**Walking research robot: two legs, a trunk and a controller box**

**Who needs it and why**
- University laboratories that study balance and gait need a small two-legged machine whose every joint they can command and measure.
- It has no arms or head.

**Volume**
- 2 a year

**Movement**
- Fifteen powered axes: six in each leg, three in the trunk
- Every axis reaches at least 150 degrees per second
- Crouch on both legs with flat soles and knees bent by 90 degrees
- Trunk bends forward by 50 degrees and turns by 40 degrees to either side

**Loads and duty**
- Stand on either leg without a time limit, with that knee bent by up to 40 degrees
- Stand with locked joints on a ramp of 8 degrees, facing up or down
- Hang from a safety rope: 400 N upward

**Size and mass**
- At most 1.0 m tall without the rope's eye bolt
- At most 400 mm wide over its cables, standing straight
- At most 16 kg

**Sensing**
- Angle of every joint, pressure under each sole, attitude of the trunk

**It must fit**
- The laboratory's 24 V bench unit, through a tether: one output of 25 A, one of 2 A, and a pendant with stop and start buttons
- A host computer, over Ethernet
- The rope's M6 eye bolt, on top

**Safety**
- A second stop button on the robot
- Releasing a stop button must never start motion
- Every axis has a damped end stop that withstands the motor's peak torque

**Environment**
- Dry indoor laboratory with a flat, hard floor

**Open**
- Processes and suppliers

**Design reasoning**

**What the joints must carry**

1. **Mass.** I start from a budget of 12 kg. The links as sized add up to about 13.7 kg, so I size the joints for that.

2. **One leg.** The standing hip's roll axis carries the trunk and box (5.45 kg at 75 mm) and the other leg (4.1 kg at 150 mm): 9.81 × (5.45 × 0.075 + 4.1 × 0.15) = 10.0 N m. The standing knee carries 11.4 kg. Bent by 40 degrees it lies 54 mm off the line from hip to ankle, so it needs 11.4 × 9.81 × 0.054 = 6.0 N m, and an estimated 7 if the weight moves over the ankle.

3. **Heel and sole edge.** The whole weight on the heel's end asks 13.7 × 9.81 × 0.088 = 11.8 N m of the ankle's pitch. On the sole's edge, 45 mm out, roll asks 6.0. Both are momentary.

**One drive, fifteen times**

4. **Belt, then strain-wave gear.** A motor in line with a 100:1 gear is simpler, but a 50 mN m motor then gives 0.05 × 100 × 0.7 = 3.5 N m, half of what the knee needs. It would also reach 80 mm from the housing's middle, and the hips' inboard motors would meet at 75. A belt from 16 to 40 teeth lays the motor beside the axis and makes the ratio 250. A 50:1 gear with the same belt gives only 4.4 N m.

5. **Two motors.** Most axes have a 20 W coreless motor of 25 mN m. Knees and hip rolls have 40 W and 50 mN m. Roll axes have 48 teeth, for 300:1.

| Axis | Lasting, N m | Peak at 3.6 A, N m | Speed, deg/s |
|---|---|---|---|
| Pitch and yaw | 4.4 | 15.8 | 216 |
| Knee | 7.7 (gear's limit) | 15.8 | 216 |
| Hip roll | 10.5 | 18.9 | 180 |
| Ankle and trunk roll | 5.2 | 18.9 | 180 |

6. **Gear and bearing.** A flat size 14 set bears 7.7 N m lasting and 19 at peak, in a housing 30 mm thick. The hip roll needs 10.0, so it gets a high-torque cup set for 14 N m. That is 12.5 mm longer, and there is room behind the leg. Each output runs in a sealed 20 × 36 × 8 crossed-roller bearing.

**Crossing the axes at hip and ankle**

7. **Roll behind, pitch in the middle.** Stacking roll above pitch is easier to build, but adds at least two housing radii, 57 mm, at hip and ankle alike. The robot would grow from 905 to 1,019 mm and miss its height. So the axes cross, and the roll drive stands behind the leg. A stub in a 10 × 19 × 5 bearing carries the front; at the ankle the two supports are 122 mm apart.

8. **Leg spacing of 150 mm.** Closer legs would ease the hip roll. But each hip's belt stage reaches 53.5 mm inboard, so below 107 mm the two would touch even when still.

9. **Two-plate links.** A single plate would leave each pitch bearing to take all the tilting. Thigh and shank each have two plates, 33 mm apart inside. At hip, knee and ankle one is screwed to the output; the other rides on a 15 × 24 × 5 bearing round the input cover's neck. Thigh length is 185 mm, shank 138.

10. **Stops.** Every axis meets a pin in a urethane bush 3 degrees past its range. Knees fold by 120 degrees; hips swing 60 forward and ankles 45, which allows a level crouch to 105.

**Feet, trunk and box**

11. **Soles.** They reach 85 mm forward and 88 back of the ankle, and are 90 wide. Four 500 N load cells join each sole to its foot plate; one alone can take three times the robot's weight, 403 N.

12. **Trunk.** Roll, yaw and pitch follow each other upward. A strut behind joins yaw to pitch and leaves the front clear for bending.

13. **Box.** Boards side by side span 284 mm, so the box is 300 wide, 170 high and 120 deep. Five driver cards serve three axes each, and each has its own loom socket below. A PC/104 processor talks to the host.

14. **Rope.** A 12 mm post leads the pull from the lid's hole to the body bracket, so the sheet metal carries none of it. An M6 thread's stress area of 20 mm² sees 400 / 20 = 20 MPa.

15. **Stopping.** A stop opens the main relays and shorts the motors through their bridges, which a separate live feed keeps awake. A self-holding relay needs the pendant's start button. I fit no holding brakes: fifteen of them would add mass and length at every joint.

**Making two a year**

No part earns a mould or a casting pattern.

- Housings, blocks, shank plates, foot plates, yokes, bearing posts, strut, body bracket: aluminium 6061-T6, milled and anodised. The pelvis is one piece, so both hip bores are cut in one set-up.
- Output and roll flanges: aluminium 7075-T6, turned; the output flange's threads for its link are short.
- Input shafts and roll stubs: stainless steel 303, turned.
- Retainers, covers, pillars, spacers, shaft guards, lifting post: 6061-T6, turned.
- Motor, guard and thigh plates, bearing cap and soles: 6061-T6, laser-cut; bearing seats are bored and the soles' pockets milled afterwards. Sole pads: rubber sheet, laser-cut.
- Box: aluminium 5052-H32, laser-cut; the outer sheets are powder coated. The base is 2 mm thick, the rest 1.2.
- Boards: FR4.
- Bought: motors with encoders, gears, bearings, belts, pulleys, load cells, attitude sensor, home switches, processor, relays, connectors.

**Cables**

Looms run outside the links with a slack loop at each joint, and clips hold them between. The inner bundle has two loops at the hip: one for yaw and roll, one for pitch.

**Assembly and service**

1. Fit bearing, flange, shims and home switch in each housing, then retainer, gear and input cover.
2. Join knee and ankle units by the shank plates, then add thigh plates and hip unit.
3. Add the pitch drives' motors, belts and guard plates; the roll drives are already complete on the hip and ankle units. Holes in the guard plates reach the motor screws, to tension a belt.
4. Add the feet, fit the hip yaw drives, yokes and waist to the pelvis, and hang the legs.
5. Build the box on its bracket, then route the looms.
6. Hang the robot on its rope, store each axis's index angle, and home it. Each axis creeps until its Hall switch drops, then takes the nearest encoder index.

**Check against the brief**

- Fifteen axes: met.
- Speed of 150 deg/s: not shown. The ratios give 180 and 216 at 9,000 rpm, but roll at 150 already takes 19.6 of the 24 V; the winding's and tether's drop under load must be worked out, then tested.
- Crouch at 90 degrees: met by range. With the thigh at 45 degrees and the weight over the hip axis, each knee needs 4.5 × 9.81 × 0.131 = 5.8 N m of 7.7. The roll drives' weight behind the hips adds to that, so that shift is to be worked out and the load tested.
- Trunk: met, 60 degrees forward for 50 asked, and 45 to either side for 40.
- One leg without limit: to be tested. The knee needs about 7 of 7.7 N m. The hip roll needs 10.0 of 10.5 with the other leg upright, and passes its rating once that leg leans out by more than about 4 degrees. Shifting the weight over one foot leans both legs by about 13, which asks about 11.5, so the trunk must lean toward the standing leg to make up for it. That lean has to be worked out; if it falls short, the hip roll needs a stronger motor.
- Ramp of 8 degrees: the centre of mass, about 0.4 m up, shifts by 56 mm. The sole leaves about 30 for the motors' weight behind the legs, and without it the 10.6 kg above the ankles, centred 0.42 m over them, already ask 10.6 × 9.81 × 0.42 × sin 8° / 2 = 3.0 of each ankle's 4.4 N m; to be tested, once it is known how far that weight lies behind the ankles. Past about 26 mm they need a stronger motor.
- Height: met, 905 of 1,000 mm, over the lid's screws. Width: met, about 335 of 400 mm, over the leads.
- Mass of 16 kg: about 13.7 estimated, over my own budget; to be weighed.
- Rope, 400 N: to be tested. The trunk's pitch bearing stands 43.5 mm aside and takes 17 N m of tilting alone. Its rated moment and the bracket's 4 mm walls must be checked for that. The eye bolt fits the post's M6 thread.
- Supply: fifteen motors at 3.6 A could draw up to 54 A, so the processor must hold the sum under 25. The 2 A output gives converter, fan and live feeds 1.25 + 0.06 + 0.3 = 1.6 A; converter losses and relay coils are still to be added.
- Joint angles, sole pressure, Ethernet and stop buttons: met, by encoders, four cells a foot, a network socket and a button on the box. Releasing a stop button closes no relay; only the start button does.
- Trunk attitude: met indirectly. The sensor sits on the pelvis, so the box's attitude also needs the three trunk angles.
- End stops: fitted at both ends of every axis; their strength at peak torque is to be tested. The hip roll's 18.9 N m at 30 mm puts 630 N on pin, bush and the slot's end, whose stresses come first.

**Weak spots still open**

- Without power the robot sags, so it is tried on a slack rope. Whether the buyer wants brakes at hips and knees is still to be asked.
- Ankle and trunk rolls peak at 18.9 N m on gears good for 19. That assumes an efficiency of 0.7, so their current limit must drop to 2.5 A, and that of the pitch, yaw and knee axes to 3 A, which stays under 19 even without losses.
- A straight leg held at 60 degrees needs about 6.2 N m of a hip rated at 4.4, so only for a short time.
- Past 6 degrees of inward roll the other leg must make way, and a knee must stay under 70 degrees while its thigh is swung back. The controller must guard both; that software isn't in the model yet.

design.py (build123d, millimetres) builds the pieces and their assembly, and ends with product, the parts list, where each made piece names the folder of its shop programs. Its other words: bodies: what moves as one, the first standing still; joins: how the copies of a body hold; joints: a tree, each at 0 in the pose drawn; couples: gears, screws, belts and cables; cables: drawn only; order: each copy with the way it comes from, and how far; show: about six seconds of the product at work; yearly: how many are made in a year; spec: the ratings, loads, sizes and flows of such a product; drives: what moves each axis; balances: it walks, flies, swims or balances. Part 1 of 4:

FILE: design.py
"""Tethered research biped: six axes in each leg, three in the trunk, and a box with the controller.

Every axis has one kind of drive: a coreless motor with an encoder, a toothed belt, and a strain-wave
set on a crossed-roller bearing. Knees and hip rolls have a larger motor, hip rolls a longer set too.
A drive's pieces are drawn about the middle of its housing, with the output toward -z and the pulley toward +z.
"""
import functools
import math

from build123d import *


def polar(r, angle):
    return r * math.cos(math.radians(angle)), r * math.sin(math.radians(angle))


def ring(r, *angles):
    return [polar(r, a) for a in angles]


def grid(xs, ys):
    return [(x, y) for x in xs for y in ys]


def moved(spots, by):
    return [(x + by[0], y + by[1]) for x, y in spots]


# ---- Axes
LEG_X = 75
ANKLE_Z, SHANK, THIGH = 77, 138, 185
KNEE_Z = ANKLE_Z + SHANK
HIP_Z = KNEE_Z + THIGH
HIP_YAW_Z, TRUNK_YAW_Z = 458, 580
TRUNK_PITCH_X, TRUNK_PITCH_Z = 51, 696
HIP_ROLL_Y, ANKLE_ROLL_Y, TRUNK_ROLL_Y = 81.5, 71, 55  # the roll housings, behind the legs

# ---- Ranges in degrees, and the stops: a steel pin in a urethane bush, which runs in a slot or between two horns
HIP_YAW_RANGE, HIP_ROLL_RANGE, HIP_RANGE, KNEE_RANGE = (-15, 30), (-20, 30), (-45, 60), (0, 120)
ANKLE_RANGE, ROLL_RANGE, TRUNK_YAW_RANGE, TRUNK_RANGE = (-20, 45), (-20, 20), (-45, 45), (-10, 60)
OVERRUN = 3  # every axis meets its buffer this far past each end of its range
STOP_R, ARCH_STOP_R = 30, 35.5  # in a housing's slot, and between a pedestal's legs
STOP_PIN_D, STOP_PIN_L, STOP_BUSH_D = 5, 16, 10  # ISO 2338, pressed in by half its length
STOP_SLOT, STOP_DEPTH, STOP_WALL = 11, 7, 1.5
HOLLOW_R, HORN_R = 6.5, 3  # where a buffer lands on an outline, and the tip beyond it

# ---- Screws: ISO metric coarse, medium clearance holes
PITCH = {1.6: 0.35, 2: 0.4, 2.5: 0.45, 3: 0.5, 4: 0.7, 6: 1}
TAP_DRILL = {2: 1.6, 2.5: 2.05, 3: 2.5, 4: 3.3, 6: 5}
CLEAR = {2: 2.4, 2.5: 2.9, 3: 3.4, 4: 4.5, 6: 6.6}
TAP_RUN_OUT = 2  # a blind hole is drilled this much deeper than it is tapped or reamed
REAM_STOCK = 0.2
WASHER_T = 0.5  # of a screw's captive washer
DOWEL_D, DOWEL_L = 3, 8  # ISO 2338
CLINCH_HOLE = 4.2  # M3 clinch nuts and standoffs
LEAD_IN, BREAK = 0.5, 0.3  # chamfers
SLIP, FIT, FLOAT = 0.03, 0.02, 0.01  # the play of a pilot, of a dowel or spigot, and of a bearing ring that is pushed home by hand
PRESS = 0.015  # taken off a pressed seat
DOWEL_TIGHT, DOWEL_FREE = DOWEL_D - PRESS, DOWEL_D + FIT  # in the piece that keeps it, and in its mate
DOWEL_DEPTH = 4.5  # of a blind hole in the mate
BUSH_D, BUSH_L = {3: 5, 4: 6}, 4.5  # a dowel bush or a pillar's spigot, round a screw of this size
BUSH_SEAT, BUSH_RUN_OUT = 2.5, 0.5

# ---- Drive: housing, sealed crossed-roller bearing 20 x 36 x 8, strain-wave set size 14
HALF = 15  # half a housing's thickness
RING_R = 28.5  # least outside radius round the gear
GEAR_D, GEAR_RATIO = 50, 100
STRETCH = 12.5  # a hip roll's high-torque cup is this much longer, and its input side lies this much further back
CROSS_BORE, CROSS_D, CROSS_W = 20, 36, 8
GEAR_SEAT, CROSS_SEAT = GEAR_D + FIT, CROSS_D + FLOAT
LIP_D, LIP_Z = 31, -11.5
CROSS_Z = LIP_Z + CROSS_W
RING_SHIM, OUTER_SHIM = 1, 0.2  # on the inner and on the outer ring, each picked so that its ring is nipped by up to 0.01
FLEX_Z = CROSS_Z + RING_SHIM  # the flexspline's boss lies on the flange and on the inner ring's shim
STEP_Z = CROSS_Z + OUTER_SHIM  # the retainer lies on this step, and the circular spline on the retainer: the cover's screws draw solid metal together
BOSS_D, BOSS_T, CUP_D = 23, 2, 35  # flexspline
SPLINE_Z, COVER_Z = 4, 8.5  # the circular spline's two faces
WAVE_Z, WAVE_WEB = 3, 1.5  # wave generator
COVER_SCREWS = ring(22, *range(30, 360, 60))
FLEX_R = 7.5  # the flexspline is ordered with its screw holes on this radius, to suit the bearing
FLEX_SCREWS = ring(FLEX_R, *(22.5 + 45 * k for k in range(8)))  # eight M3 at 3 kN hold 27 N m by friction
FLEX_THREAD, FLEX_CLEAR = 7.5, 3.2
RETAINER_D, RETAINER_ROOM, RETAINER_LIP, RETAINER_STEP_Z = 49.8, 38, 1.8, 0.5

# ---- Output flange
OUT_Z = -16.5  # the face that a link is screwed to
COLLAR_D, COLLAR_Z, SHOULDER_D = 30, -12.1, 24
PILOT_D, PILOT_L, SPIGOT_D = 10, 2, 8
SHOULDER_Z = LIP_Z
LINK_R = 12
LINK_SCREWS = ring(LINK_R, 45, 135, 225, 315)
ROLL_DOWELS = ring(LINK_R, 90, 270)

# ---- Home switches: a Hall switch in a groove of each housing's output face reads a magnet in the rim of the flange
MAGNET_D, MAGNET_L, MAGNET_HOLE, MAGNET_DEPTH = 2, 2, 2.05, 2.2  # two opposite ones, so that a flange serves either hand
MAGNET_Z = (OUT_Z + COLLAR_Z) / 2
OUTPUT_MAGNETS, ROLL_MAGNETS = ("+y", "-y"), ("+x", "-x")  # square to the dowels
SWITCH, SWITCH_GAP = (12, 5.8, 3), 0.5  # long, wide, thick; from its nose to the flange
HOME_W, HOME_DEPTH, HOME_ENDS = 6, 2, (12, 40)  # the groove, which is the lead's way too
HOME_SCREW_R, HOME_THREAD, HOME_LUG = 23.5, 5, 1
HOME_Z = HOME_DEPTH - HALF
HIP_HOME, KNEE_HOME, ANKLE_HOME, TRUNK_HOME = 0, 180, 180, 0  # on the pitch axes; on the others it lies toward the motor
ROLL_HOMES = (0, 180)  # a roll housing serves either side

# ---- Input cover and shaft
COVER_TOP, COVER_RECESS = 11.7, 0.6
FAR_D, FAR_W, FAR_FLANGE_D, FAR_FLANGE = 24, 5, 26, 1.1  # F6802, with its flange against the inside of a link plate
HUB_D, HUB_Z, NECK_D, NECK_Z = 17, -OUT_Z - FAR_FLANGE, 15, 21  # the neck carries that bearing
SHAFT_D, INPUT_D, INPUT_W = 5, 11, 5  # 685
INPUT_Z, INPUT_LIP_D = 11, 9
SHAFT_FOOT, SHAFT_COLLAR_D, SHAFT_FLAT, FLAT_L = 4.8, 6.5, 2, 5
SHAFT_THREAD, END_THREAD = 7.5, 6.5  # for the wave generator, and for the screw that holds the outer bearing
END_GAP = 0.2  # the shaft ends this far inside its outer bearing
BEARING_FLANGE, SHIM_T = 1, 0.3  # F685, and the shim between it and the pulley
END_FLOAT = 0.7  # that bearing slides in its plate; a wave washer in this gap takes up 0.3 either way, and keeps the shaft on the cover's lip
WAVE_WASHER = (11.2, 14)

# ---- Belt stage: 2 mm pitch, 6 wide
BELT_PITCH, BELT_W, BELT_T, PITCH_LINE = 2, 6, 0.8, 0.25
SMALL_TEETH, LARGE_TEETH, ROLL_TEETH = 16, 40, 48  # a hip's roll drive carries the robot on one leg
PULLEY_HUB, PULLEY_RIM, PULLEY_L = 4, 0.75, 12
SHORT_C, LONG_C, ROLL_C = 42.3, 56.5, 57.1  # centres of the 142, 170 and 180 mm belts
PILLAR_R, PILLAR_D, PILLAR_L = 30, 8, 14.5
PILLAR_SPIGOT, PILLAR_BORE, PILLAR_THREAD = 1.4, 3.2, 11.5
PLATE_T, PLATE_R, PLATE_HOLE, LOBE_R, MOTOR_LOBE_R = 3, 27.5, 10, 4.5, 13.5
MOTOR_Z = HALF + PILLAR_L  # the motor plate's inner face
GUARD_Z = MOTOR_Z + PLATE_T + PILLAR_L
PULLEY_Z = GUARD_Z - END_FLOAT - BEARING_FLANGE - SHIM_T - PULLEY_L
SHAFT_TOP = GUARD_Z - END_FLOAT + INPUT_W - BEARING_FLANGE - END_GAP
MOTOR_D, MOTOR_L, LARGE_MOTOR_D, LARGE_MOTOR_L = 24, 52, 26, 57
MOTOR_END = 68  # either motor with its encoder
MOTOR_PILOT, MOTOR_SHAFT, MOTOR_SHAFT_L = 10, 3, 15
MOTOR_SCREWS = ring(8.5, 90, 270)
MOTOR_SLIDE = 1.5  # each way, to tension the belt
MOTOR_ROOM, KNEE_ROOM = MOTOR_D / 2 + MOTOR_SLIDE, LARGE_MOTOR_D / 2 + MOTOR_SLIDE  # radius kept free round a motor
PLUG_OFF, PLUG_W, PLUG_T, PLUG_H = 7, 9, 5, 4  # the lead's plug in the encoder's end
BRANCH_OFF, BRANCH, BRANCH_DEPTH, BRANCH_PROUD = 2, (5, 7), 3, 2  # its socket for the home switch's plug

# Motor directions about each pitch axis, from backward toward up, and pillars counted from the motor
HIP_MOTOR, KNEE_MOTOR, ANKLE_MOTOR, TRUNK_MOTOR = 10, 270, 210, 200
LEG_PILLARS, HIP_PILLARS, TRUNK_PILLARS = (40, 80, 120), (30, 126, 148), (28, 332)
ROLL_PILLARS, YAW_PILLARS = (45, 135, 315), (29, 331)
PLATE_WINDOW_R, PLATE_WINDOW_D = 17.5, 11
GUARD_WINDOW_D, KEY_HOLE_D = 7, 4  # in a guard plate: over the motor's shaft, and for the key that tensions the belt
HIP_CLIP_R, HIP_CLIP_ANGLE = 23, 330  # on the hip's guard plate, a clip holds the inner leads beside the pitch axis

# ---- Yaw drives
TRUNK_YAW_MOTOR = 180
BLOCK_FOOT_H, BLOCK_H = 19, 29
BLOCK_FOOT_X = (20, 31)
BLOCK_Z = HALF + BLOCK_FOOT_H
DECK_Z = BLOCK_Z + BLOCK_H
BLOCK_FROM, BLOCK_TO, BLOCK_HALF, BLOCK_WALL, BLOCK_THROAT, BLOCK_ROOM = 15, 72, 18, 3.5, 11, 32
TONGUE_R = 11
YAW_MOTOR_Z = DECK_Z + PLATE_T
YAW_HUB_Z = DECK_Z - END_FLOAT - BEARING_FLANGE - SHIM_T  # both pulleys have their hubs up
YAW_PULLEY_Z = YAW_HUB_Z - PULLEY_L
YAW_SHAFT_TOP = DECK_Z - END_FLOAT + INPUT_W - BEARING_FLANGE - END_GAP
CAN_X, CAN_D, CAN_H = 33, 18, 17
TOWER_D, TOWER_BORE, TOWER_TOP, TOWER_SCREW_Z = 21, 15.05, 44, 19  # the guard round a yaw drive's shaft

# ---- Links of the legs
LINK_T, LINK_END_R = 4, 18
LINK_GAP = -OUT_Z - HALF  # between a housing and a link plate
SPACER_D, SPACER_L, SPACER_THREAD = 7, -2 * OUT_Z, 7.5
SPACER_DOWN, SPACER_Y = 100, 20  # the thigh's two spacers, from the hip
THIGH_HALF, THIGH_FLARE, THIGH_FLAT = 26, 28, 9
WINDOW_W = 18
HIP_STOP, KNEE_STOP = (12, 48.5), (10, 46)  # stop pins in the thigh: backward, and from the axis
BUFFER_D, BUFFER_L = 12, 26
EAR_Y, EAR_DOWN, EAR_R, EAR_PAD, EAR_THREAD = 20.5, 43, 5.5, 8, 12  # the shank's ears on the knee housing
SHANK_WINDOW, SHANK_STOP = (60, 66), 43  # from the ankle

# ---- Hip block, knee housing and ankle block: x backward, y up
HIP_REAR, ANKLE_REAR = HIP_ROLL_Y + OUT_Z, ANKLE_ROLL_Y + OUT_Z
HIP_FRONT, ANKLE_FRONT, KNEE_FRONT, KNEE_TOP = -35, -52, -34, 31
QUADRANT_R, QUADRANT_W, QUADRANT_TOP, QUADRANT_SLOT = 62, 24, -31, 14
ROLL_THREAD = 8
LUG_T, LUG_REACH = 10, 5  # a block's lug round its roll stop pin

# ---- Roll housings, bearing posts and stubs
ROLL_HALF, ROLL_CORNER = 29, 12
PEDESTAL = 55
PEDESTAL_SCREWS, PEDESTAL_DOWELS = grid((-24, 24), (-7, 7)), grid((-24, 24), (0,))
HANGER_SCREWS, HANGER_DOWELS = grid((-16, 16), (-7, 15)), grid((0,), (-10, 17))
M4_THREAD = 9.5
POST_T, POST_HALF, POST_GAP, POST_LIP_D = 8, 12, 1, 16
STUB_D, STUB_BEARING_D, STUB_BEARING_W = 10, 19, 5  # 6800
STUB_SEAT, STUB_HEAD_D, STUB_HEAD_T, STUB_HEAD_GAP, STUB_WALL = 3.5, 13, 1.5, 0.3, 10
ANKLE_POST_HALF, ANKLE_POST_SCREW = 18, 11
YOKE_T, YOKE_R, YOKE_PAD = 8, 13.5, 21
COUNTERBORE = {3: 6, 4: 7.5}
YOKE_DROP = HIP_YAW_Z + OUT_Z - YOKE_T - HIP_Z  # from the yoke's underside to the hip centre
POST_SCREW_X = 6.5

# ---- Pelvis and waist
PELVIS_R, PELVIS_FRONT, PELVIS_RELIEF, PELVIS_DECK = 37, -27, 7, 8
PELVIS_TAIL, PELVIS_WALL = 31, 13
PELVIS_WINDOW = (40, 40, 11)  # wide, long, middle
PELVIS_RELIEF_X = 47  # the hips' guard plates swing up into the relief
PELVIS_POCKET, PELVIS_POCKET_DEPTH = (31, (226, 312), 7), 26  # lightens each ring from below: radius, ends, width
PELVIS_HOLES, PELVIS_HOLE_D = ring(31, -15, 15, 48), 7  # as deep as that pocket
PELVIS_SCREW_X = 18.5
PELVIS_DOWEL_X = 9
LOOM_CLIP_R, LOOM_CLIP_ANGLE, TAIL_CLIP_X = 31, 75, 17  # the screws of the looms' clips, on each hip's ring and behind the tail
TRUNK_ROLL_Z = HIP_YAW_Z + HALF + PEDESTAL
WAIST_POST_HALF, WAIST_POST_TOP = 30, 29
WAIST_POCKET = (48, 53, -38.5, 5)  # wide, high, middle, deep
WAIST_GROOVES, GROOVE_L, GROOVE_W, GROOVE_DEPTH = (-27, -34, -41, -48), 46, 3, 0.6  # they leave ribs across the post's front
CAP_SCREWS, CAP_HALF, CAP_LOW, CAP_HIGH, CAP_T = grid((-17, 17), (16,)), 22, -13, 22, 2
SENSOR_SCREWS = [(0, -17), (0, -59)]
WAIST_TOP = TRUNK_YAW_Z + OUT_Z - TRUNK_ROLL_Z
WAIST_FRONT, WAIST_LEG, WAIST_BAR = PELVIS_FRONT + POST_GAP, 10, 8
WAIST_REAR = TRUNK_ROLL_Y + OUT_Z
TRUNK_HALF, STRUT_Y, STRUT_T = 31, 37, 12
STRUT_FOOT_SCREWS, STRUT_HEAD_SCREWS = grid((-22, 22), (-3, 9)), grid((-7, 7), (-15, 15))
STRUT_FOOT_DOWELS, STRUT_HEAD_DOWELS = grid((-14, 14), (3,)), grid((0,), (-15, 15))
BRACKET_HALF, BRACKET_L, BRACKET_WALL, BRACKET_TOP_T = 17, 61.5, 4, 10
BRACKET_HAUNCH = (16, 14)  # carries the stop pin: where it starts above the axis, and how far it reaches
BRACKET_SCREWS = grid((-19, 20), (-8, 10))  # across and backward, in the box's base
EARTH_SCREW = (18, 728)  # across and up, in the bracket's front
LIFT, LIFT_D, LIFT_THREAD = (0, 9), 12, 14  # a post up to the lid takes the M6 eye bolt of a safety rope

# ---- Feet
PAD_T, SOLE_T, CELL_H, CELL_D, FOOT_T = 2, 4, 10, 14, 6
SOLE_HALF, TOE, SOLE_R = 45, -85, 14
HEEL = 88
SOLE_POCKET, SOLE_POCKET_DEPTH, SOLE_RIM, SOLE_BOSS = 48, 2, 7, 11  # its width at the toe; between the cells it widens to the rim
FOOT_HALF, FOOT_FRONT, FOOT_R = 42, -78, 10
FOOT_Z = ANKLE_Z - PEDESTAL - FOOT_T
CELLS = grid((-35, 35), (-60, 74))  # over the corners of the sole
FOOT_WINDOW = (60, 98, 2)  # wide, long, middle
SHELF_HALF, SHELF_BACK, SHELF_RISE, TAB_HALF, TAB_DROP = 39, -62, 8, 4, 16
SHELF_SCREWS = grid((-34.5, 34.5), (-70,))
AMPLIFIER, AMPLIFIER_RISE = (77, 18), 3

# ---- Cables
LEAD_D, CLIP_BORE, CLIP_T, CLIP_REACH, TIE_BORE = 3.5, 8, 1, 8.5, 7.7
LOOM_BORE, LOOM_REACH = 10, 10  # the clip for five leads
LOOM_BEHIND = 8  # at the waist, the three inner leads run this far behind the five outer ones
THIN_D, HOME_LEAD_D = 2, 1.2  # an encoder's lead where it runs by itself; a home switch's lead
TIE_W, TIE_T = 4.8, 1
STRAP_DOWN, STRAP_W = 75, 3.6  # a long tie round each thigh, from the hip

# ---- Box
BOX_W, BOX_H, BOX_Z = 300, 170, 733
BOX_D = 120
BOX_TOP = BOX_Z + BOX_H
SHEET, BASE_T = 1.2, 2  # each is bent at a radius of its thickness
BASE_Z = BOX_Z + 10  # the base's underside
PANEL_LOW, PANEL_HIGH = BOX_Z + 5, BOX_TOP - 6
PANEL_X, PANEL_ZS = 142, (747, 817, 887)
FLANGE, LIP_HALF, LID_LIP, BASE_EAR, BASE_EAR_HALF = 15, 134, 14, 19, 46
LID_SCREW_Y, BASE_SCREW_Y, BASE_SCREW_Z = 42, 30, 755
VENT_W, VENT_L, VENT_YS, VENT_ZS = 4, 40, (-20, -10, 0, 10, 20), (800, 855)
SOCKET_XS, SOCKET_Y, SOCKET_D, LAN_D = (-90, -62, -34, -6, 22), 38, 18, 14  # loom sockets in the base, and the network's
SOCKET_L, PLUG_L = 12, 19
CHASSIS_Y, CHASSIS_Z, CHASSIS_HALF, CHASSIS_FLANGE, CHASSIS_EAR = -50, 822, 73, 18, -54
CHASSIS_SCREW_Y, CHASSIS_SCREW_ZS = -40, (780, 880)
FAN, FAN_SIZE, FAN_T, FAN_SCREW = (85, 850), 60, 15, 25  # on the rear panel
GRILLE = [(x, 2 * round(math.sqrt(27 ** 2 - x ** 2)) - 6) for x in range(-21, 22, 7)]  # slots: place and length
STOP_BUTTON, STOP_CASE, STOP_LEAD_D = (-105, 845), (36, 42, 36), 8  # its case on the rear panel: wide, high, deep; the button faces up
STOP_SCREWS = grid((-12, 12), (0,))
GLAND, GLAND_D, TETHER_D, LAN_SOCKET = (-40, 800), 16, 8.5, (-70, 800)

BOARD_T, BOARD_Z = 1.6, 8  # the boards lie on standoffs, this far from the chassis's front
DRIVER, DRIVER_HOLES = (62, 46), grid((-27, 27), (-19, 19))
DRIVERS = [(-46, 48), (-46, 0), (-111, 48), (-111, 0), (-111, -48)]
DRIVER_MOTORS, DRIVER_POWER, DRIVER_COMMAND, DRIVER_MONITOR = grid((-15, 0, 15), (-17,)), (-16, 18), (12, 19), (27.5, 4)
DRIVER_LOGIC = (-2, 19)  # the plug of the feed that stays live in a stop
BRIDGE_Y, COOLING_PAD = -6.5, (42, 10)  # the row of H-bridges, and the pad from it to the chassis
CARD, CARD_HOLES, CARDS = (60, 80), grid((-26, 26), (-36, 36)), (19, 30)  # counter and output boards
CARD_BUS, CARD_PINS = (25, 0), 20  # two rows carry the 8-bit input and output lines of the PC/104 bus
CARD_GAP, BUS_PITCH, BUS_BODY, BUS_TAIL, BUS_PIN, STANDOFF_STUD = 15.24, 2.54, 11, 10.4, 0.64, 6  # PC/104
COUNTER_PLUGS = [(-25, y) for y in (-20, 0, 20)] + [(0, -35), (0, 35)]
OUTPUT_PLUGS = [(x, -36) for x in (-13, 0, 13)] + [(-7, 36), (7, 36)]
PROCESSOR, PROCESSOR_AT = (90.2, 95.9), (97, 23)  # PC/104
PROCESSOR_HOLES = [(-40, -42.9), (40, -42.9), (-36.2, 42.9), (37.5, 42.9)]  # PC/104
PROCESSOR_BUS, PROCESSOR_PINS = (0.64, -33.97), 32  # J1 of PC/104
ADAPTER, ADAPTER_Y, ADAPTER_RIBBON = (PROCESSOR[0], 32), -32, (0, 9)  # stacks on J1, and leads its lines to the cards' ribbon
CONVERTER, RELAYS, FUSES = (109, -50), [(6, -48), (52, -48)], (-48, -50)
BASE_UNITS = {"Hold relay": (-115, 6), "Precharge resistor": (-55, -4), "Shunt regulator": (100, 34)}  # on the base: across and backward
UNIT_SCREWS = {"Converter": 30, "Relay": 18, "Fuse block": 27, "Hold relay": 24, "Precharge resistor": 14, "Shunt regulator": 32}  # to each side of the middle


# ================================================================ Sketches and features

def around(*discs):
    """The outline that runs anticlockwise round discs (x, y, r). A negative radius is an inside corner."""
    discs = [disc for k, disc in enumerate(discs) if math.dist(disc, discs[k - 1]) > 1e-6]
    normals = []
    for (x0, y0, r0), (x1, y1, r1) in zip(discs, discs[1:] + discs[:1]):
        normals.append(math.atan2(y1 - y0, x1 - x0) - math.acos(round((r0 - r1) / math.hypot(x1 - x0, y1 - y0), 12)))

    def rim(disc, angle):
        return Vector(disc[0] + disc[2] * math.cos(angle), disc[1] + disc[2] * math.sin(angle))

    edges = []
    for k, disc in enumerate(discs):
        comes, goes = normals[k - 1], normals[k]
        sweep = (goes - comes) % math.tau if disc[2] > 0 else -((comes - goes) % math.tau)
        if disc[2]:
            edges.append(Edge.make_three_point_arc(rim(disc, comes), rim(disc, comes + sweep / 2), rim(disc, goes)))
        start, end = rim(disc, goes), rim(discs[(k + 1) % len(discs)], goes)
        if (end - start).length > 1e-6:
            edges.append(Edge.make_line(start, end))
    return Face(Wire(edges))


def hull(*discs):
    """The shortest outline round discs (x, y, r)."""
    reach = lambda disc, angle: sum(a * b for a, b in zip(disc, (*polar(1, angle), 1)))
    return around(*(max(discs, key=lambda disc: reach(disc, angle)) for angle in range(360)))


def rounded(*corners):
    """An anticlockwise polygon whose corners (x, y, r) are rounded."""
    discs = []
    for k, (x, y, r) in enumerate(corners):
        here = Vector(x, y)
        back, on = ((Vector(*corners[i % len(corners)][:2]) - here).normalized() for i in (k - 1, k + 1))
        centre = here + (back + on).normalized() * r / math.sin(math.radians(back.get_angle(on)) / 2)
        discs.append((centre.X, centre.Y, math.copysign(r, on.cross(back).Z)))
    return around(*discs)


def both_sides(*corners):
    """A rounded polygon that is symmetric about y, from the corners of its right half, going up."""
    return rounded(*corners, *((-x, y, r) for x, y, r in reversed(corners)))


def panel(x0, x1, y0, y1, r=0):
    return rounded((x0, y0, r), (x1, y0, r), (x1, y1, r), (x0, y1, r))


def window(wide, long, middle, r=6):
    return panel(-wide / 2, wide / 2, middle - long / 2, middle + long / 2, r)


def slot(a, b, width):
    return around((*a, width / 2), (*b, width / 2))


def swing(home, span):
    """The two angles at which a buffer that stands at `home` meets its stops."""
    return home + span[0] - OVERRUN, home + span[1] + OVERRUN


def slot_ends(r, angles, width, buffer_d):
    """The angles of the two round ends in which a buffer lands."""
    play = math.degrees((width - buffer_d) / 2 / r)
    return angles[0] + play, angles[1] - play


def arc_slot(r, ends, width):
    return Face(Wire([Edge.make_circle(r, start_angle=ends[0], end_angle=ends[1])]).offset_2d(width / 2))


def stop_ends(home, span):
    return slot_ends(STOP_R, swing(home, span), STOP_SLOT, STOP_BUSH_D)


def stop_slot(home, span):
    return arc_slot(STOP_R, stop_ends(home, span), STOP_SLOT)


def stop_rim(home, span):
    """The discs of an outline that runs round a stop slot."""
    rim = STOP_SLOT / 2 + STOP_WALL
    first, last = ring(STOP_R, *stop_ends(home, span))
    return (*first, rim), (0, 0, STOP_R + rim), (*last, rim)


def horn(r, angle, sense):
    """Two discs of an outline: the hollow in which a buffer lands as it swings that way about the axis, and the tip beyond it."""
    return (*polar(r, angle), -HOLLOW_R), (*moved([polar(r + HORN_R, angle)], polar(HOLLOW_R + HORN_R, angle + sense * 90))[0], HORN_R)


def slab(face, z0, z1, mode=Mode.ADD):
    extrude(face.moved(Pos(0, 0, z0)), amount=z1 - z0, dir=(0, 0, 1), mode=mode)


def cut(face, z0, z1):
    slab(face, z0, z1, Mode.SUBTRACT)


def turned(*profile, mode=Mode.ADD):
    """Revolves a profile of (diameter, z) about z; a third number chamfers that corner."""
    points = []
    for k, (d, z, *chamfered) in enumerate(profile):
        here = Vector(d / 2, 0, z)
        for other in (profile[k - 1], profile[(k + 1) % len(profile)]) if chamfered else ():
            points.append(here + (Vector(other[0] / 2, 0, other[1]) - here).normalized() * chamfered[0])
        points += [] if chamfered else [here]
    revolve(Face(Wire.make_polygon(points)), Axis.Z, mode=mode)


def top(z):
    return Plane.XY.offset(z)


def under(z):
    """A face that looks down; x stays, so y is turned round."""
    return Plane((0, 0, z), x_dir=(1, 0, 0), z_dir=(0, 0, -1))


def side(axis, at):
    """A face that looks along +x, -x, +y or -y. Its spots are (y, z) or (x, z), the first turned round on -x and +y."""
    normal = {"+x": (1, 0, 0), "-x": (-1, 0, 0), "+y": (0, 1, 0), "-y": (0, -1, 0)}[axis]
    return Plane(Vector(*map(abs, normal)) * at, x_dir=Vector(0, 0, 1).cross(Vector(normal)), z_dir=normal)


def drilled(face, spots, d, depth):
    with Locations(*(face.location * Pos(*spot) for spot in spots)):
        Cylinder(d / 2, depth, align=(Align.CENTER, Align.CENTER, Align.MAX), mode=Mode.SUBTRACT)


def tapped(face, spots, size, depth):
    """Blind threads, with the drill's run-out below them."""
    drilled(face, spots, size, depth)
    drilled(face, spots, TAP_DRILL[size], depth + TAP_RUN_OUT)


def reamed(face, spots, d, depth, run_out=TAP_RUN_OUT):
    """Blind, with the drill's run-out below."""
    drilled(face, spots, d, depth)
    drilled(face, spots, round(d - REAM_STOCK, 1), depth + run_out)


def bush_seats(face, spots, size):
    reamed(face, spots, BUSH_D[size], BUSH_SEAT, BUSH_RUN_OUT)


def located_threads(face, spots, size=3, depth=PILLAR_THREAD):
    """Threads that begin in a seat for a pillar's spigot or a dowel bush."""
    tapped(face, spots, size, depth)
    bush_seats(face, spots, size)


def dowel_holes(face, spots, tight):
    reamed(face, spots, *((DOWEL_TIGHT, DOWEL_L / 2) if tight else (DOWEL_FREE, DOWEL_DEPTH)))


def stop_hole(face, spot):
    reamed(face, [spot], STOP_PIN_D - PRESS, STOP_PIN_L / 2)


def lead_in(face, spot, d):
    with Locations(face.location * Pos(*spot)):
        Cone(d / 2, d / 2 + LEAD_IN, LEAD_IN, align=(Align.CENTER, Align.CENTER, Align.MAX), mode=Mode.SUBTRACT)


def seat(face, spot, d, depth):
    """A bore with a lead-in at its mouth."""
    drilled(face, [spot], d, depth)
    lead_in(face, spot, d)


def home_groove(x, home):
    return slot(*moved([polar(r, home) for r in HOME_ENDS], (x, 0)), HOME_W)


def home_screw(x, home):
    """As seen from the output side."""
    return moved([polar(HOME_SCREW_R, -home)], (x, 0))


def gear_bore(homes, x=0, back=HALF):
    """What every housing holds: lip, bearing seat, gear seat, the cover's threads and the home switch's groove."""
    drilled(top(back), [(x, 0)], LIP_D, back + HALF)
    seat(top(STEP_Z), (x, 0), CROSS_SEAT, STEP_Z - LIP_Z)
    seat(top(back), (x, 0), GEAR_SEAT, back - STEP_Z)
    drilled(top(STEP_Z), [(x + u, v) for u, v in COVER_SCREWS], 3, HALF + STEP_Z)
    for home in homes:
        cut(home_groove(x, home), -HALF, HOME_Z)
        tapped(under(HOME_Z), home_screw(x, home), 2, HOME_THREAD)


def pillar_spots(motor, pillars, turn=1):
    return ring(PILLAR_R, *(motor + turn * a for a in pillars))


def stub_seat(face):
    seat(face, (0, 0), STUB_D, STUB_SEAT)
    tapped(face, [(0, 0)], 4, STUB_WALL + 1)


BLOCK_DOWELS = [(y, x) for x, y in ROLL_DOWELS]
HIP_ROLL_LEAN = sum(HIP_ROLL_RANGE) / 2  # its pin stands this far inward, so that one housing serves both hips
HIP_ROLL_STOP, ARCH_STOP = polar(STOP_R, 180 - HIP_ROLL_LEAN), (-ARCH_STOP_R, 0)  # up and across


def roll_seat(face, stop):
    """The threads and dowel holes for a roll flange, and the stop pin's hole, in a face that looks along +x."""
    tapped(face, FLEX_SCREWS, 3, ROLL_THREAD)
    dowel_holes(face, BLOCK_DOWELS, tight=False)
    stop_hole(face, stop)


def flange_holes(face, dowel, depth):
    """The holes by which a link sits on an output flange, from the face that lies on it."""
    drilled(face, LINK_SCREWS, CLEAR[3], depth)
    drilled(face, [polar(LINK_R, dowel)], DOWEL_FREE, depth)
    seat(face, (0, 0), PILOT_D, depth)


def handed(part, hand):
    return part if hand > 0 else mirror(part, Plane.YZ)


# ================================================================ The drive's own pieces

# Turned outlines run from the lower end outward, up the outside, and back down the bore.
FLANGE_PROFILE = [(COLLAR_D, OUT_Z, BREAK), (COLLAR_D, COLLAR_Z, BREAK), (SHOULDER_D, COLLAR_Z), (SHOULDER_D, SHOULDER_Z), (CROSS_BORE - FLOAT, SHOULDER_Z),
                  (CROSS_BORE - FLOAT, FLEX_Z, BREAK), (SPIGOT_D - SLIP, FLEX_Z), (SPIGOT_D - SLIP, FLEX_Z + BOSS_T, LEAD_IN)]
PILOT_PROFILE = [(PILOT_D - SLIP, OUT_Z - PILOT_L, LEAD_IN), (PILOT_D - SLIP, OUT_Z)]


def rim_face(toward):
    """Where a magnet's hole enters a flange."""
    return side(toward, COLLAR_D / 2 if "+" in toward else -COLLAR_D / 2)


def magnet_holes(sides):
    for toward in sides:
        drilled(rim_face(toward), [(0, MAGNET_Z)], MAGNET_HOLE, MAGNET_DEPTH)


def make_output_flange():
    with BuildPart() as flange:
        turned((0, OUT_Z - PILOT_L), *PILOT_PROFILE, *FLANGE_PROFILE, (0, FLEX_Z + BOSS_T))
        drilled(top(SHOULDER_Z), LINK_SCREWS, 3, SHOULDER_Z - OUT_Z)
        drilled(top(SHOULDER_Z), [(LINK_R, 0)], DOWEL_TIGHT, SHOULDER_Z - OUT_Z)
        tapped(top(FLEX_Z), FLEX_SCREWS, 3, FLEX_THREAD)
        magnet_holes(OUTPUT_MAGNETS)
    return flange.part


def make_roll_flange():
    """The flexspline's screws pass through it into the block, which no driver could reach from the other side."""
    with BuildPart() as flange:
        turned((0, OUT_Z), *FLANGE_PROFILE, (0, FLEX_Z + BOSS_T))
        drilled(top(FLEX_Z), FLEX_SCREWS, FLEX_CLEAR, FLEX_Z - OUT_Z)
        drilled(top(SHOULDER_Z), ROLL_DOWELS, DOWEL_TIGHT, SHOULDER_Z - OUT_Z)
        magnet_holes(ROLL_MAGNETS)
    return flange.part


def retainer_outside(back):
    return [(RETAINER_D, STEP_Z, LEAD_IN), (RETAINER_D, back, BREAK)]


def retainer_inside(back):
    return [(RETAINER_ROOM, back, BREAK), (RETAINER_ROOM, RETAINER_STEP_Z), (CROSS_D, RETAINER_STEP_Z), (CROSS_D, STEP_Z + RETAINER_LIP),
            (LIP_D, STEP_Z + RETAINER_LIP), (LIP_D, STEP_Z)]


def retainer(back):
    """It lies on the housing's step under its screws, with the circular spline on its back; its lip only nips the bearing."""
    with BuildPart() as clamp:
        turned(*retainer_outside(back), *retainer_inside(back))
        drilled(top(back), COVER_SCREWS, CLEAR[3], back - STEP_Z)
    return clamp.part


def make_bearing_retainer():
    return retainer(SPLINE_Z)


def make_long_retainer():
    return retainer(SPLINE_Z + STRETCH)


COVER_ROOF = COVER_Z + COVER_RECESS
COVER_OUTSIDE = [(GEAR_SEAT - SLIP, COVER_Z, LEAD_IN), (GEAR_SEAT - SLIP, COVER_TOP, BREAK), (HUB_D, COVER_TOP), (HUB_D, HUB_Z),
                 (NECK_D - FLOAT, HUB_Z), (NECK_D - FLOAT, NECK_Z, LEAD_IN)]
COVER_INSIDE = [(INPUT_D - PRESS, NECK_Z, LEAD_IN), (INPUT_D - PRESS, INPUT_Z), (INPUT_LIP_D, INPUT_Z), (INPUT_LIP_D, COVER_ROOF)]


def make_input_cover():
    with BuildPart() as cover:
        turned(*COVER_OUTSIDE, *COVER_INSIDE, (RETAINER_ROOM, COVER_ROOF), (RETAINER_ROOM, COVER_Z))
        drilled(top(COVER_TOP), COVER_SCREWS, CLEAR[3], COVER_TOP - COVER_Z)
    return cover.part


def shaft_profile(pulley_z, end):
    """Both bearings slide on, and a screw in each end clamps them against the collar."""
    journal = SHAFT_D - FLOAT
    return [(journal, SHAFT_FOOT, BREAK), (journal, INPUT_Z + INPUT_W), (SHAFT_COLLAR_D, INPUT_Z + INPUT_W),
            (SHAFT_COLLAR_D, pulley_z), (journal, pulley_z), (journal, end, BREAK)]


def shaft_flats(flat_z):
    """One drives the wave generator, the other takes the pulley's set screw."""
    return (SHAFT_FOOT, SHAFT_FOOT + FLAT_L + 1), (flat_z, flat_z + FLAT_L)


def input_shaft(pulley_z, end, flat_z):
    with BuildPart() as shaft:
        turned((0, SHAFT_FOOT), *shaft_profile(pulley_z, end), (0, end))
        for z0, z1 in shaft_flats(flat_z):
            cut(panel(-SHAFT_D, -SHAFT_FLAT, -SHAFT_D, SHAFT_D), z0, z1)
        tapped(under(SHAFT_FOOT), [(0, 0)], 2.5, SHAFT_THREAD)
        tapped(top(end), [(0, 0)], 2.5, END_THREAD)
    return shaft.part


INPUT_SHAFT = (PULLEY_Z, SHAFT_TOP, PULLEY_Z + 0.5)
YAW_INPUT_SHAFT = (YAW_PULLEY_Z, YAW_SHAFT_TOP, YAW_HUB_Z - 0.5 - FLAT_L)


def make_input_shaft():
    return input_shaft(*INPUT_SHAFT)


def make_yaw_input_shaft():
    return input_shaft(*YAW_INPUT_SHAFT)


SPIGOT_FIT = BUSH_D[3] - FIT
PILLAR_PROFILE = [(SPIGOT_FIT, -PILLAR_SPIGOT, BREAK), (SPIGOT_FIT, 0), (PILLAR_D, 0, BREAK),
                  (PILLAR_D, PILLAR_L, BREAK), (SPIGOT_FIT, PILLAR_L), (SPIGOT_FIT, PILLAR_L + PILLAR_SPIGOT, BREAK)]


def make_pillar():
    """Its spigots locate housing, motor plate and guard plate on each other; one screw passes through both tiers."""
    with BuildPart() as pillar:
        turned((PILLAR_BORE, -PILLAR_SPIGOT), *PILLAR_PROFILE, (PILLAR_BORE, PILLAR_L + PILLAR_SPIGOT))
    return pillar.part


def plate_outline(centres, pillars, disc):
    return hull((centres, 0, MOTOR_LOBE_R), (0, 0, disc), *((*spot, LOBE_R) for spot in ring(PILLAR_R, *pillars)))


PLATES = {"leg": (SHORT_C, LEG_PILLARS, PLATE_R), "hip": (SHORT_C, HIP_PILLARS, PLATE_R),
          "trunk": (SHORT_C, TRUNK_PILLARS, TONGUE_R), "roll": (ROLL_C, ROLL_PILLARS, 15)}
PLATE_WINDOWS = {"leg": range(0, 360, 60), "hip": range(0, 360, 60), "trunk": (0,), "roll": (0, 45, 90, 135, 315)}


def motor_slots(centres):
    slide = lambda y, width: slot((centres - MOTOR_SLIDE, y), (centres + MOTOR_SLIDE, y), width)
    return [slide(0, MOTOR_PILOT + 0.3), *(slide(y, CLEAR[2]) for _, y in MOTOR_SCREWS)]


def drive_plate(kind, guard, taps=()):
    """Flat, so that it serves the other side when turned over. The motor lies along +x."""
    centres, pillars, disc = PLATES[kind]
    face = top(PLATE_T / 2)
    with BuildPart() as plate:
        slab(plate_outline(centres, pillars, disc), -PLATE_T / 2, PLATE_T / 2)
        drilled(face, ring(PILLAR_R, *pillars), BUSH_D[3], PLATE_T)
        drilled(face, ring(PLATE_WINDOW_R, *PLATE_WINDOWS[kind]), PLATE_WINDOW_D, PLATE_T)
        drilled(face, [(0, 0)], INPUT_D + FLOAT if guard else PLATE_HOLE, PLATE_T)
        if guard:
            drilled(face, [(centres, 0)], GUARD_WINDOW_D, PLATE_T)
            drilled(face, moved(MOTOR_SCREWS, (centres, 0)), KEY_HOLE_D, PLATE_T)
            if taps:
                drilled(face, taps, 3, PLATE_T)
        else:
            for opening in motor_slots(centres):
                cut(opening, -PLATE_T / 2, PLATE_T / 2)
    return plate.part


def make_leg_motor_plate():
    return drive_plate("leg", guard=False)


def make_leg_guard_plate():
    return drive_plate("leg", guard=True)


def make_hip_motor_plate():
    return drive_plate("hip", guard=False)


HIP_CLIP_TAPS = ring(HIP_CLIP_R, HIP_CLIP_ANGLE)


def make_hip_guard_plate():
    return drive_plate("hip", guard=True, taps=HIP_CLIP_TAPS)


def make_trunk_motor_plate():
    return drive_plate("trunk", guard=False)


def make_trunk_guard_plate():
    return drive_plate("trunk", guard=True)


def make_roll_motor_plate():
    return drive_plate("roll", guard=False)


def make_roll_guard_plate():
    return drive_plate("roll", guard=True)


BLOCK_SCREWS = ring(PILLAR_R, *YAW_PILLARS)


def block_holes(low, high):
    """For the two screws through a yaw drive's stack, with a dowel bush at each end."""
    drilled(top(high), BLOCK_SCREWS, CLEAR[3], high - low)
    bush_seats(top(high), BLOCK_SCREWS, 3)
    bush_seats(under(low), BLOCK_SCREWS, 3)


def block_outline():
    """A wall round the motor's pulley, open toward the axis, thick where the screws pass."""
    inner, end = BLOCK_HALF - BLOCK_WALL, BLOCK_TO - BLOCK_WALL
    half = [(end, inner, 5.5), (BLOCK_ROOM + 4, inner, 6), (BLOCK_ROOM, BLOCK_THROAT, 2), (BLOCK_FROM + 7, BLOCK_THROAT, 2),
            (BLOCK_FROM, inner, 1), (BLOCK_FROM, BLOCK_HALF, 1), (BLOCK_TO, BLOCK_HALF, 3)]
    return rounded(*half[::-1], *((x, -y, r) for x, y, r in half))


def make_motor_block():
    with BuildPart() as block:
        slab(block_outline(), BLOCK_Z, DECK_Z)
        block_holes(BLOCK_Z, DECK_Z)
    return block.part


def block_foot_outline():
    return panel(*BLOCK_FOOT_X, -BLOCK_HALF, BLOCK_HALF, 2)


def make_block_foot():
    with BuildPart() as block_foot:
        slab(block_foot_outline(), HALF, BLOCK_Z)
        block_holes(HALF, BLOCK_Z)
    return block_foot.part


def deck_outline():
    half = [(BLOCK_TO, BLOCK_HALF, 3), (BLOCK_FROM, BLOCK_HALF, 1), (BLOCK_FROM, TONGUE_R, 4), (-TONGUE_R, TONGUE_R, TONGUE_R)]
    return rounded(*half, *((x, -y, r) for x, y, r in half[::-1]))


def make_yaw_motor_plate():
    face = top(YAW_MOTOR_Z)
    with BuildPart() as deck:
        slab(deck_outline(), DECK_Z, YAW_MOTOR_Z)
        drilled(face, [(0, 0)], INPUT_D + FLOAT, PLATE_T)
        drilled(face, BLOCK_SCREWS, BUSH_D[3], PLATE_T)
        drilled(face, [(CAN_X, 0)], 3, PLATE_T)
        for opening in motor_slots(LONG_C):
            cut(opening, DECK_Z, YAW_MOTOR_Z)
    return deck.part


GUARD_OUTSIDE = [(TOWER_D, HUB_Z, BREAK), (TOWER_D, TOWER_TOP, 1.5)]


def make_shaft_guard():
    """Slips over the cover's neck, where a set screw holds it."""
    with BuildPart() as guard:
        turned(*GUARD_OUTSIDE, (TOWER_BORE, TOWER_TOP), (TOWER_BORE, HUB_Z, BREAK))
        drilled(side("-y", -TOWER_D / 2), [(0, TOWER_SCREW_Z)], 2.5, TOWER_D / 2)
    return guard.part


# ================================================================ Housings

HIP_STOP_R = math.hypot(*HIP_STOP)
HIP_STOP_ENDS = slot_ends(HIP_STOP_R, swing(270 + math.degrees(math.atan2(*HIP_STOP)), (-HIP_RANGE[1], -HIP_RANGE[0])), QUADRANT_SLOT, BUFFER_D)


def quadrant_slot():
    """The arc in which the thigh's buffer runs; its ends are the hip's stops."""
    return arc_slot(HIP_STOP_R, HIP_STOP_ENDS, QUADRANT_SLOT)


def hip_outline():
    _, front, nose = pillar_spots(HIP_MOTOR, HIP_PILLARS)
    rim = QUADRANT_R - HIP_STOP_R
    return around((0, 0, QUADRANT_R), (HIP_REAR - 2, 2 - STOP_R - LUG_REACH, 2), (HIP_REAR - 8, 16, 8), (0, 0, RING_R), (*front, 5.5), (HIP_FRONT + 6, nose[1], 6),
                  (HIP_FRONT - 6.5, -11, -6.5), (*polar(HIP_STOP_R, HIP_STOP_ENDS[0]), rim))


HIP_WINDOW = (34.5, (222, 322), 11)  # lightens the quadrant: radius, ends, width


def hip_block(hand):
    relief = panel(-HIP_REAR, HIP_REAR, -2 * QUADRANT_R, QUADRANT_TOP)
    with BuildPart() as block:
        slab(hip_outline(), -HALF, HALF)
        cut(relief, QUADRANT_W / 2, HALF)
        cut(relief, -HALF, -QUADRANT_W / 2)
        cut(quadrant_slot(), -HALF, HALF)
        gear_bore([HIP_HOME])
        drilled(top(HALF), [polar(SHORT_C, HIP_MOTOR)], 2 * MOTOR_ROOM, 2 * HALF)
        cut(arc_slot(*HIP_WINDOW), -HALF, HALF)
        located_threads(top(HALF), pillar_spots(HIP_MOTOR, HIP_PILLARS))
        stub_seat(side("-x", HIP_FRONT))
        roll_seat(side("+x", HIP_REAR), HIP_ROLL_STOP)
    return handed(block.part, hand)


def make_right_hip_block():
    return hip_block(1)


def make_left_hip_block():
    return hip_block(-1)


EARS = grid((-EAR_Y, EAR_Y), (-EAR_DOWN,))
KNEE_HOLES, KNEE_HOLE_D = [(-23, 23)], 8

def knee_outline():
    """One horn meets the thigh's buffer just past the straight knee, the other just past the folded one."""
    _, middle, _ = pillar_spots(KNEE_MOTOR, LEG_PILLARS, -1)
    r, home = math.hypot(*KNEE_STOP), 90 - math.degrees(math.atan2(*KNEE_STOP))
    angles = swing(home, (-KNEE_RANGE[1], -KNEE_RANGE[0]))
    hollow, tip = horn(r, slot_ends(r, angles, 2 * HOLLOW_R, BUFFER_D)[0], -1)
    x, y = polar(r, angles[1])
    face = x - BUFFER_D / 2
    return around((KNEE_FRONT + 5, KNEE_TOP - 5, 5), (KNEE_FRONT + 10, middle[1] - 6, 10), (*EARS[0], EAR_R + 0.5), (*polar(SHORT_C, KNEE_MOTOR), -KNEE_ROOM + 0.1),
                  (*EARS[1], EAR_R + 0.5), tip, hollow, (0, 0, RING_R), (face + HOLLOW_R, 35, -HOLLOW_R), (face - HORN_R, y + 0.5, HORN_R), (face - 14, KNEE_TOP + HOLLOW_R, -HOLLOW_R))


def knee_housing(hand):
    with BuildPart() as housing:
        slab(knee_outline(), -HALF, HALF)
        gear_bore([KNEE_HOME])
        drilled(top(HALF), KNEE_HOLES, KNEE_HOLE_D, 2 * HALF)
        located_threads(top(HALF), pillar_spots(KNEE_MOTOR, LEG_PILLARS, -1))
        located_threads(top(HALF), EARS, 4, EAR_THREAD)
        located_threads(under(-HALF), [(x, -y) for x, y in EARS], 4, EAR_THREAD)
    return handed(housing.part, hand)


def make_left_knee_housing():
    return knee_housing(1)


def make_right_knee_housing():
    return knee_housing(-1)


ANKLE_HOLES = [(36, 0, 16), (31, 22, 16), (-36, 12, 14)]  # lighten it: x, y, diameter


def ankle_outline():
    """The shank's buffer swings between its two horns; its nose carries the roll stub over the motor, and its lug the roll stop."""
    front, low, _ = pillar_spots(ANKLE_MOTOR, LEG_PILLARS)
    back, forth = slot_ends(SHANK_STOP, swing(90, ANKLE_RANGE), 2 * HOLLOW_R, BUFFER_D)
    lug_x, lug_y = ANKLE_REAR - LUG_T, -ARCH_STOP_R - LUG_REACH
    return around((lug_x - HOLLOW_R, -23, -HOLLOW_R), (lug_x + 2, lug_y + 2, 2), (ANKLE_REAR - 2, lug_y + 2, 2), (ANKLE_REAR - 2, 13.5, 2),
                  *horn(SHANK_STOP, back, -1)[::-1], *horn(SHANK_STOP, forth, 1), (ANKLE_FRONT + 8, 4, 8),
                  (ANKLE_FRONT + 2, -5.5, 2), (*polar(SHORT_C, ANKLE_MOTOR), -MOTOR_ROOM), (*front, LOBE_R), (*low, LOBE_R))


def ankle_block(hand):
    with BuildPart() as block:
        slab(ankle_outline(), -HALF, HALF)
        gear_bore([ANKLE_HOME])
        for x, y, d in ANKLE_HOLES:
            drilled(top(HALF), [(x, y)], d, 2 * HALF)
        located_threads(top(HALF), pillar_spots(ANKLE_MOTOR, LEG_PILLARS))
        stub_seat(side("-x", ANKLE_FRONT))
        roll_seat(side("+x", ANKLE_REAR), ARCH_STOP)
    return handed(block.part, hand)


def make_left_ankle_block():
    return ankle_block(1)


def make_right_ankle_block():
    return ankle_block(-1)


ROLL_PILLAR_SPOTS = ring(PILLAR_R, 45, 135, 225, 315)  # the plates fit either way round


HANGER_SWING = (270 - HIP_ROLL_LEAN, HIP_ROLL_RANGE)


def hanger_outline():
    corner = ROLL_HALF - ROLL_CORNER, ROLL_CORNER - RING_R, ROLL_CORNER
    return around(corner, (ROLL_HALF - 6, YOKE_DROP - 6, 6), (6 - ROLL_HALF, YOKE_DROP - 6, 6), (-corner[0], *corner[1:]), *stop_rim(*HANGER_SWING))


def make_hip_roll_housing():
    back = HALF + STRETCH
    with BuildPart() as housing:
        slab(hanger_outline(), -HALF, back)
        gear_bore(ROLL_HOMES, back=back)
        cut(stop_slot(*HANGER_SWING), -HALF, STOP_DEPTH - HALF)
        located_threads(top(back), ROLL_PILLAR_SPOTS)
        tapped(side("+y", YOKE_DROP), HANGER_SCREWS, 4, M4_THREAD)
        dowel_holes(side("+y", YOKE_DROP), HANGER_DOWELS, tight=True)
    return housing.part


def pedestal_outline():
    """The block's stop pin swings under the arch, and lands at the top of either leg."""
    x, y = polar(ARCH_STOP_R, slot_ends(ARCH_STOP_R, swing(270, ROLL_RANGE), 2 * HOLLOW_R, STOP_BUSH_D)[1])
    half = [(x, y, -HOLLOW_R), (x + HOLLOW_R + 1, 1 - PEDESTAL, 1), (ROLL_HALF - 1, 1 - PEDESTAL, 1), (ROLL_HALF - ROLL_CORNER, RING_R - ROLL_CORNER, ROLL_CORNER)]
    return around((0, 0, RING_R), *half, *((-x, y, r) for x, y, r in half[::-1]))


def make_roll_housing():
    """Stands on a foot or on the pelvis."""
    with BuildPart() as housing:
        slab(pedestal_outline(), -HALF, HALF)
        gear_bore(ROLL_HOMES)
        located_threads(top(HALF), ROLL_PILLAR_SPOTS)
        tapped(side("-y", -PEDESTAL), PEDESTAL_SCREWS, 4, M4_THREAD)
        dowel_holes(side("-y", -PEDESTAL), PEDESTAL_DOWELS, tight=True)
    return housing.part


PELVIS_REAR = TRUNK_ROLL_Y + HALF
PELVIS_BORES = [(-LEG_X, 180), (LEG_X, 0)]  # with the side of each one's motor and home switch
PELVIS_TAPS, PELVIS_FRONT_DOWELS = (grid((-x, x), (0,)) for x in (PELVIS_SCREW_X, PELVIS_DOWEL_X))
PELVIS_BOLTS, PELVIS_DOWELS = (moved(spots, (0, TRUNK_ROLL_Y)) for spots in (PEDESTAL_SCREWS, PEDESTAL_DOWELS))
TAIL_TAPS = grid((-TAIL_CLIP_X, TAIL_CLIP_X), (HALF - PELVIS_DECK / 2,))


def at_hips(spots):
    """Spots about the left hip's axis, and their mirror images about the right one's."""
    return [(s * (LEG_X + x), y) for s in (-1, 1) for x, y in spots]


def pelvis_pockets():
    """In the underside of each ring: (outline, depth) of the stop slot, and of the pocket that lightens it."""
    left = [(outline.moved(Pos(LEG_X, 0)), depth) for outline, depth in ((stop_slot(90, HIP_YAW_RANGE), STOP_DEPTH), (arc_slot(*PELVIS_POCKET), PELVIS_POCKET_DEPTH))]
    return left + [(outline.mirror(Plane.YZ), depth) for outline, depth in left]


def pelvis_relief():
    return window(2 * PELVIS_RELIEF_X, 2 * PELVIS_REAR, TRUNK_ROLL_Y / 2, 7)


def pelvis_outline():
    fillet_r = 8
    neck = LEG_X - math.sqrt((PELVIS_R + fillet_r) ** 2 - (fillet_r - PELVIS_FRONT) ** 2)
    tail_x = PELVIS_TAIL + fillet_r
    tail_y = math.sqrt((PELVIS_R + fillet_r) ** 2 - (LEG_X - tail_x) ** 2)
    half = [(neck, PELVIS_FRONT - fillet_r, -fillet_r), (LEG_X, 0, PELVIS_R), (tail_x, tail_y, -fillet_r), (PELVIS_TAIL - 3, PELVIS_REAR - 3, 3)]
    return around(*half, *((-x, y, r) for x, y, r in half[::-1]))


def pelvis_hollow():
    return panel(-PELVIS_TAIL - 1, PELVIS_TAIL + 1, PELVIS_FRONT + PELVIS_WALL, PELVIS_REAR + 10, 8)


def make_pelvis():
    """One piece, so that both hip bores are cut in one set-up."""
    with BuildPart() as pelvis:
        slab(pelvis_outline(), -HALF, HALF)
        cut(pelvis_relief(), -HALF, PELVIS_RELIEF - HALF)
        cut(pelvis_hollow(), -HALF, HALF - PELVIS_DECK)
        cut(window(*PELVIS_WINDOW, 8), -HALF, HALF)
        for x, home in PELVIS_BORES:
            gear_bore([home], x)
        for outline, depth in pelvis_pockets():
            cut(outline, -HALF, depth - HALF)
        drilled(under(-HALF), [(x, -y) for x, y in at_hips(PELVIS_HOLES)], PELVIS_HOLE_D, PELVIS_POCKET_DEPTH)
        located_threads(top(HALF), at_hips(BLOCK_SCREWS))
        tapped(top(HALF), at_hips([polar(LOOM_CLIP_R, LOOM_CLIP_ANGLE)]), 3, SPACER_THREAD)
        drilled(top(HALF), PELVIS_BOLTS, CLEAR[4], PELVIS_DECK)
        drilled(top(HALF), PELVIS_DOWELS, DOWEL_FREE, PELVIS_DECK)
        tapped(side("-y", PELVIS_FRONT), PELVIS_TAPS, 4, M4_THREAD)
        dowel_holes(side("-y", PELVIS_FRONT), PELVIS_FRONT_DOWELS, tight=True)
        tapped(side("+y", PELVIS_REAR), TAIL_TAPS, 3, SPACER_THREAD)
    return pelvis.part


TRUNK_HOLES, TRUNK_HOLE_D = grid((-23, 23), (-23,)), 8


def trunk_yaw_outline():
    return both_sides((TRUNK_HALF, -TRUNK_HALF, 8), (TRUNK_HALF, STRUT_Y, 4))


def make_trunk_yaw_housing():
    with BuildPart() as housing:
        slab(trunk_yaw_outline(), -HALF, HALF)
        gear_bore([TRUNK_YAW_MOTOR])
        drilled(top(HALF), TRUNK_HOLES, TRUNK_HOLE_D, 2 * HALF)
        cut(stop_slot(90, TRUNK_YAW_RANGE), -HALF, STOP_DEPTH - HALF)
        located_threads(top(HALF), pillar_spots(TRUNK_YAW_MOTOR, YAW_PILLARS))
        tapped(side("+y", STRUT_Y), STRUT_FOOT_SCREWS, 4, M4_THREAD)
        dowel_holes(side("+y", STRUT_Y), STRUT_FOOT_DOWELS, tight=True)
    return housing.part


PITCH_TAPS, PITCH_DOWELS = ([(y, z) for z, y in spots] for spots in (STRUT_HEAD_SCREWS, STRUT_HEAD_DOWELS))


def trunk_pitch_outline():
    low, high = pillar_spots(TRUNK_MOTOR, TRUNK_PILLARS)
    return around((STRUT_Y - 3, -20, 3), (STRUT_Y - 3, 20, 3), *stop_rim(90, TRUNK_RANGE), (*high, LOBE_R),
                  (*polar(SHORT_C, TRUNK_MOTOR), -MOTOR_ROOM), (*low, LOBE_R), (0, 0, RING_R))


def make_trunk_pitch_housing():
    with BuildPart() as housing:
        slab(trunk_pitch_outline(), -HALF, HALF)
        gear_bore([TRUNK_HOME])
        cut(stop_slot(90, TRUNK_RANGE), -HALF, STOP_DEPTH - HALF)
        located_threads(top(HALF), pillar_spots(TRUNK_MOTOR, TRUNK_PILLARS))
        tapped(side("+x", STRUT_Y), PITCH_TAPS, 4, M4_THREAD)
        dowel_holes(side("+x", STRUT_Y), PITCH_DOWELS, tight=True)
    return housing.part


# ================================================================ Links

YOKE_DOWEL, WAIST_DOWEL, BRACKET_DOWEL = 270, 180, 90
YOKE_FRONT = HIP_FRONT - POST_GAP
YOKE_TAPS = grid((-POST_SCREW_X, POST_SCREW_X), (OUT_Z - YOKE_T / 2,))
YOKE_FRONT_DOWEL = (0, OUT_Z - YOKE_T / 2)  # one only: the post swings on it until its bearing lines up with the stub
YOKE_BOLTS, YOKE_DOWELS = (moved(spots, (0, HIP_ROLL_Y)) for spots in (HANGER_SCREWS, HANGER_DOWELS))


def yoke_outline():
    return both_sides((POST_HALF, YOKE_FRONT, 1), (POST_HALF, -2 * LINK_R, 10), (YOKE_R, -LINK_R, 10), (YOKE_R, LINK_R, 10), (POST_HALF, 2 * LINK_R, 10),
                      (POST_HALF, HIP_ROLL_Y - 24, 10), (YOKE_PAD, HIP_ROLL_Y - HALF, 4), (YOKE_PAD, YOKE_BOLTS[1][1] + 6, 4))


def make_hip_yoke():
    with BuildPart() as yoke:
        slab(yoke_outline(), OUT_Z - YOKE_T, OUT_Z)
        flange_holes(top(OUT_Z), YOKE_DOWEL, YOKE_T)
        drilled(under(OUT_Z - YOKE_T), LINK_SCREWS, COUNTERBORE[3], YOKE_T - LINK_T)
        drilled(top(OUT_Z), YOKE_BOLTS, CLEAR[4], YOKE_T)
        drilled(top(OUT_Z), YOKE_DOWELS, DOWEL_FREE, YOKE_T)
        drilled(top(OUT_Z), [(0, STOP_R)], STOP_PIN_D - PRESS, YOKE_T)
        tapped(side("-y", YOKE_FRONT), YOKE_TAPS, 4, M4_THREAD)
        dowel_holes(side("-y", YOKE_FRONT), [YOKE_FRONT_DOWEL], tight=True)
    return yoke.part
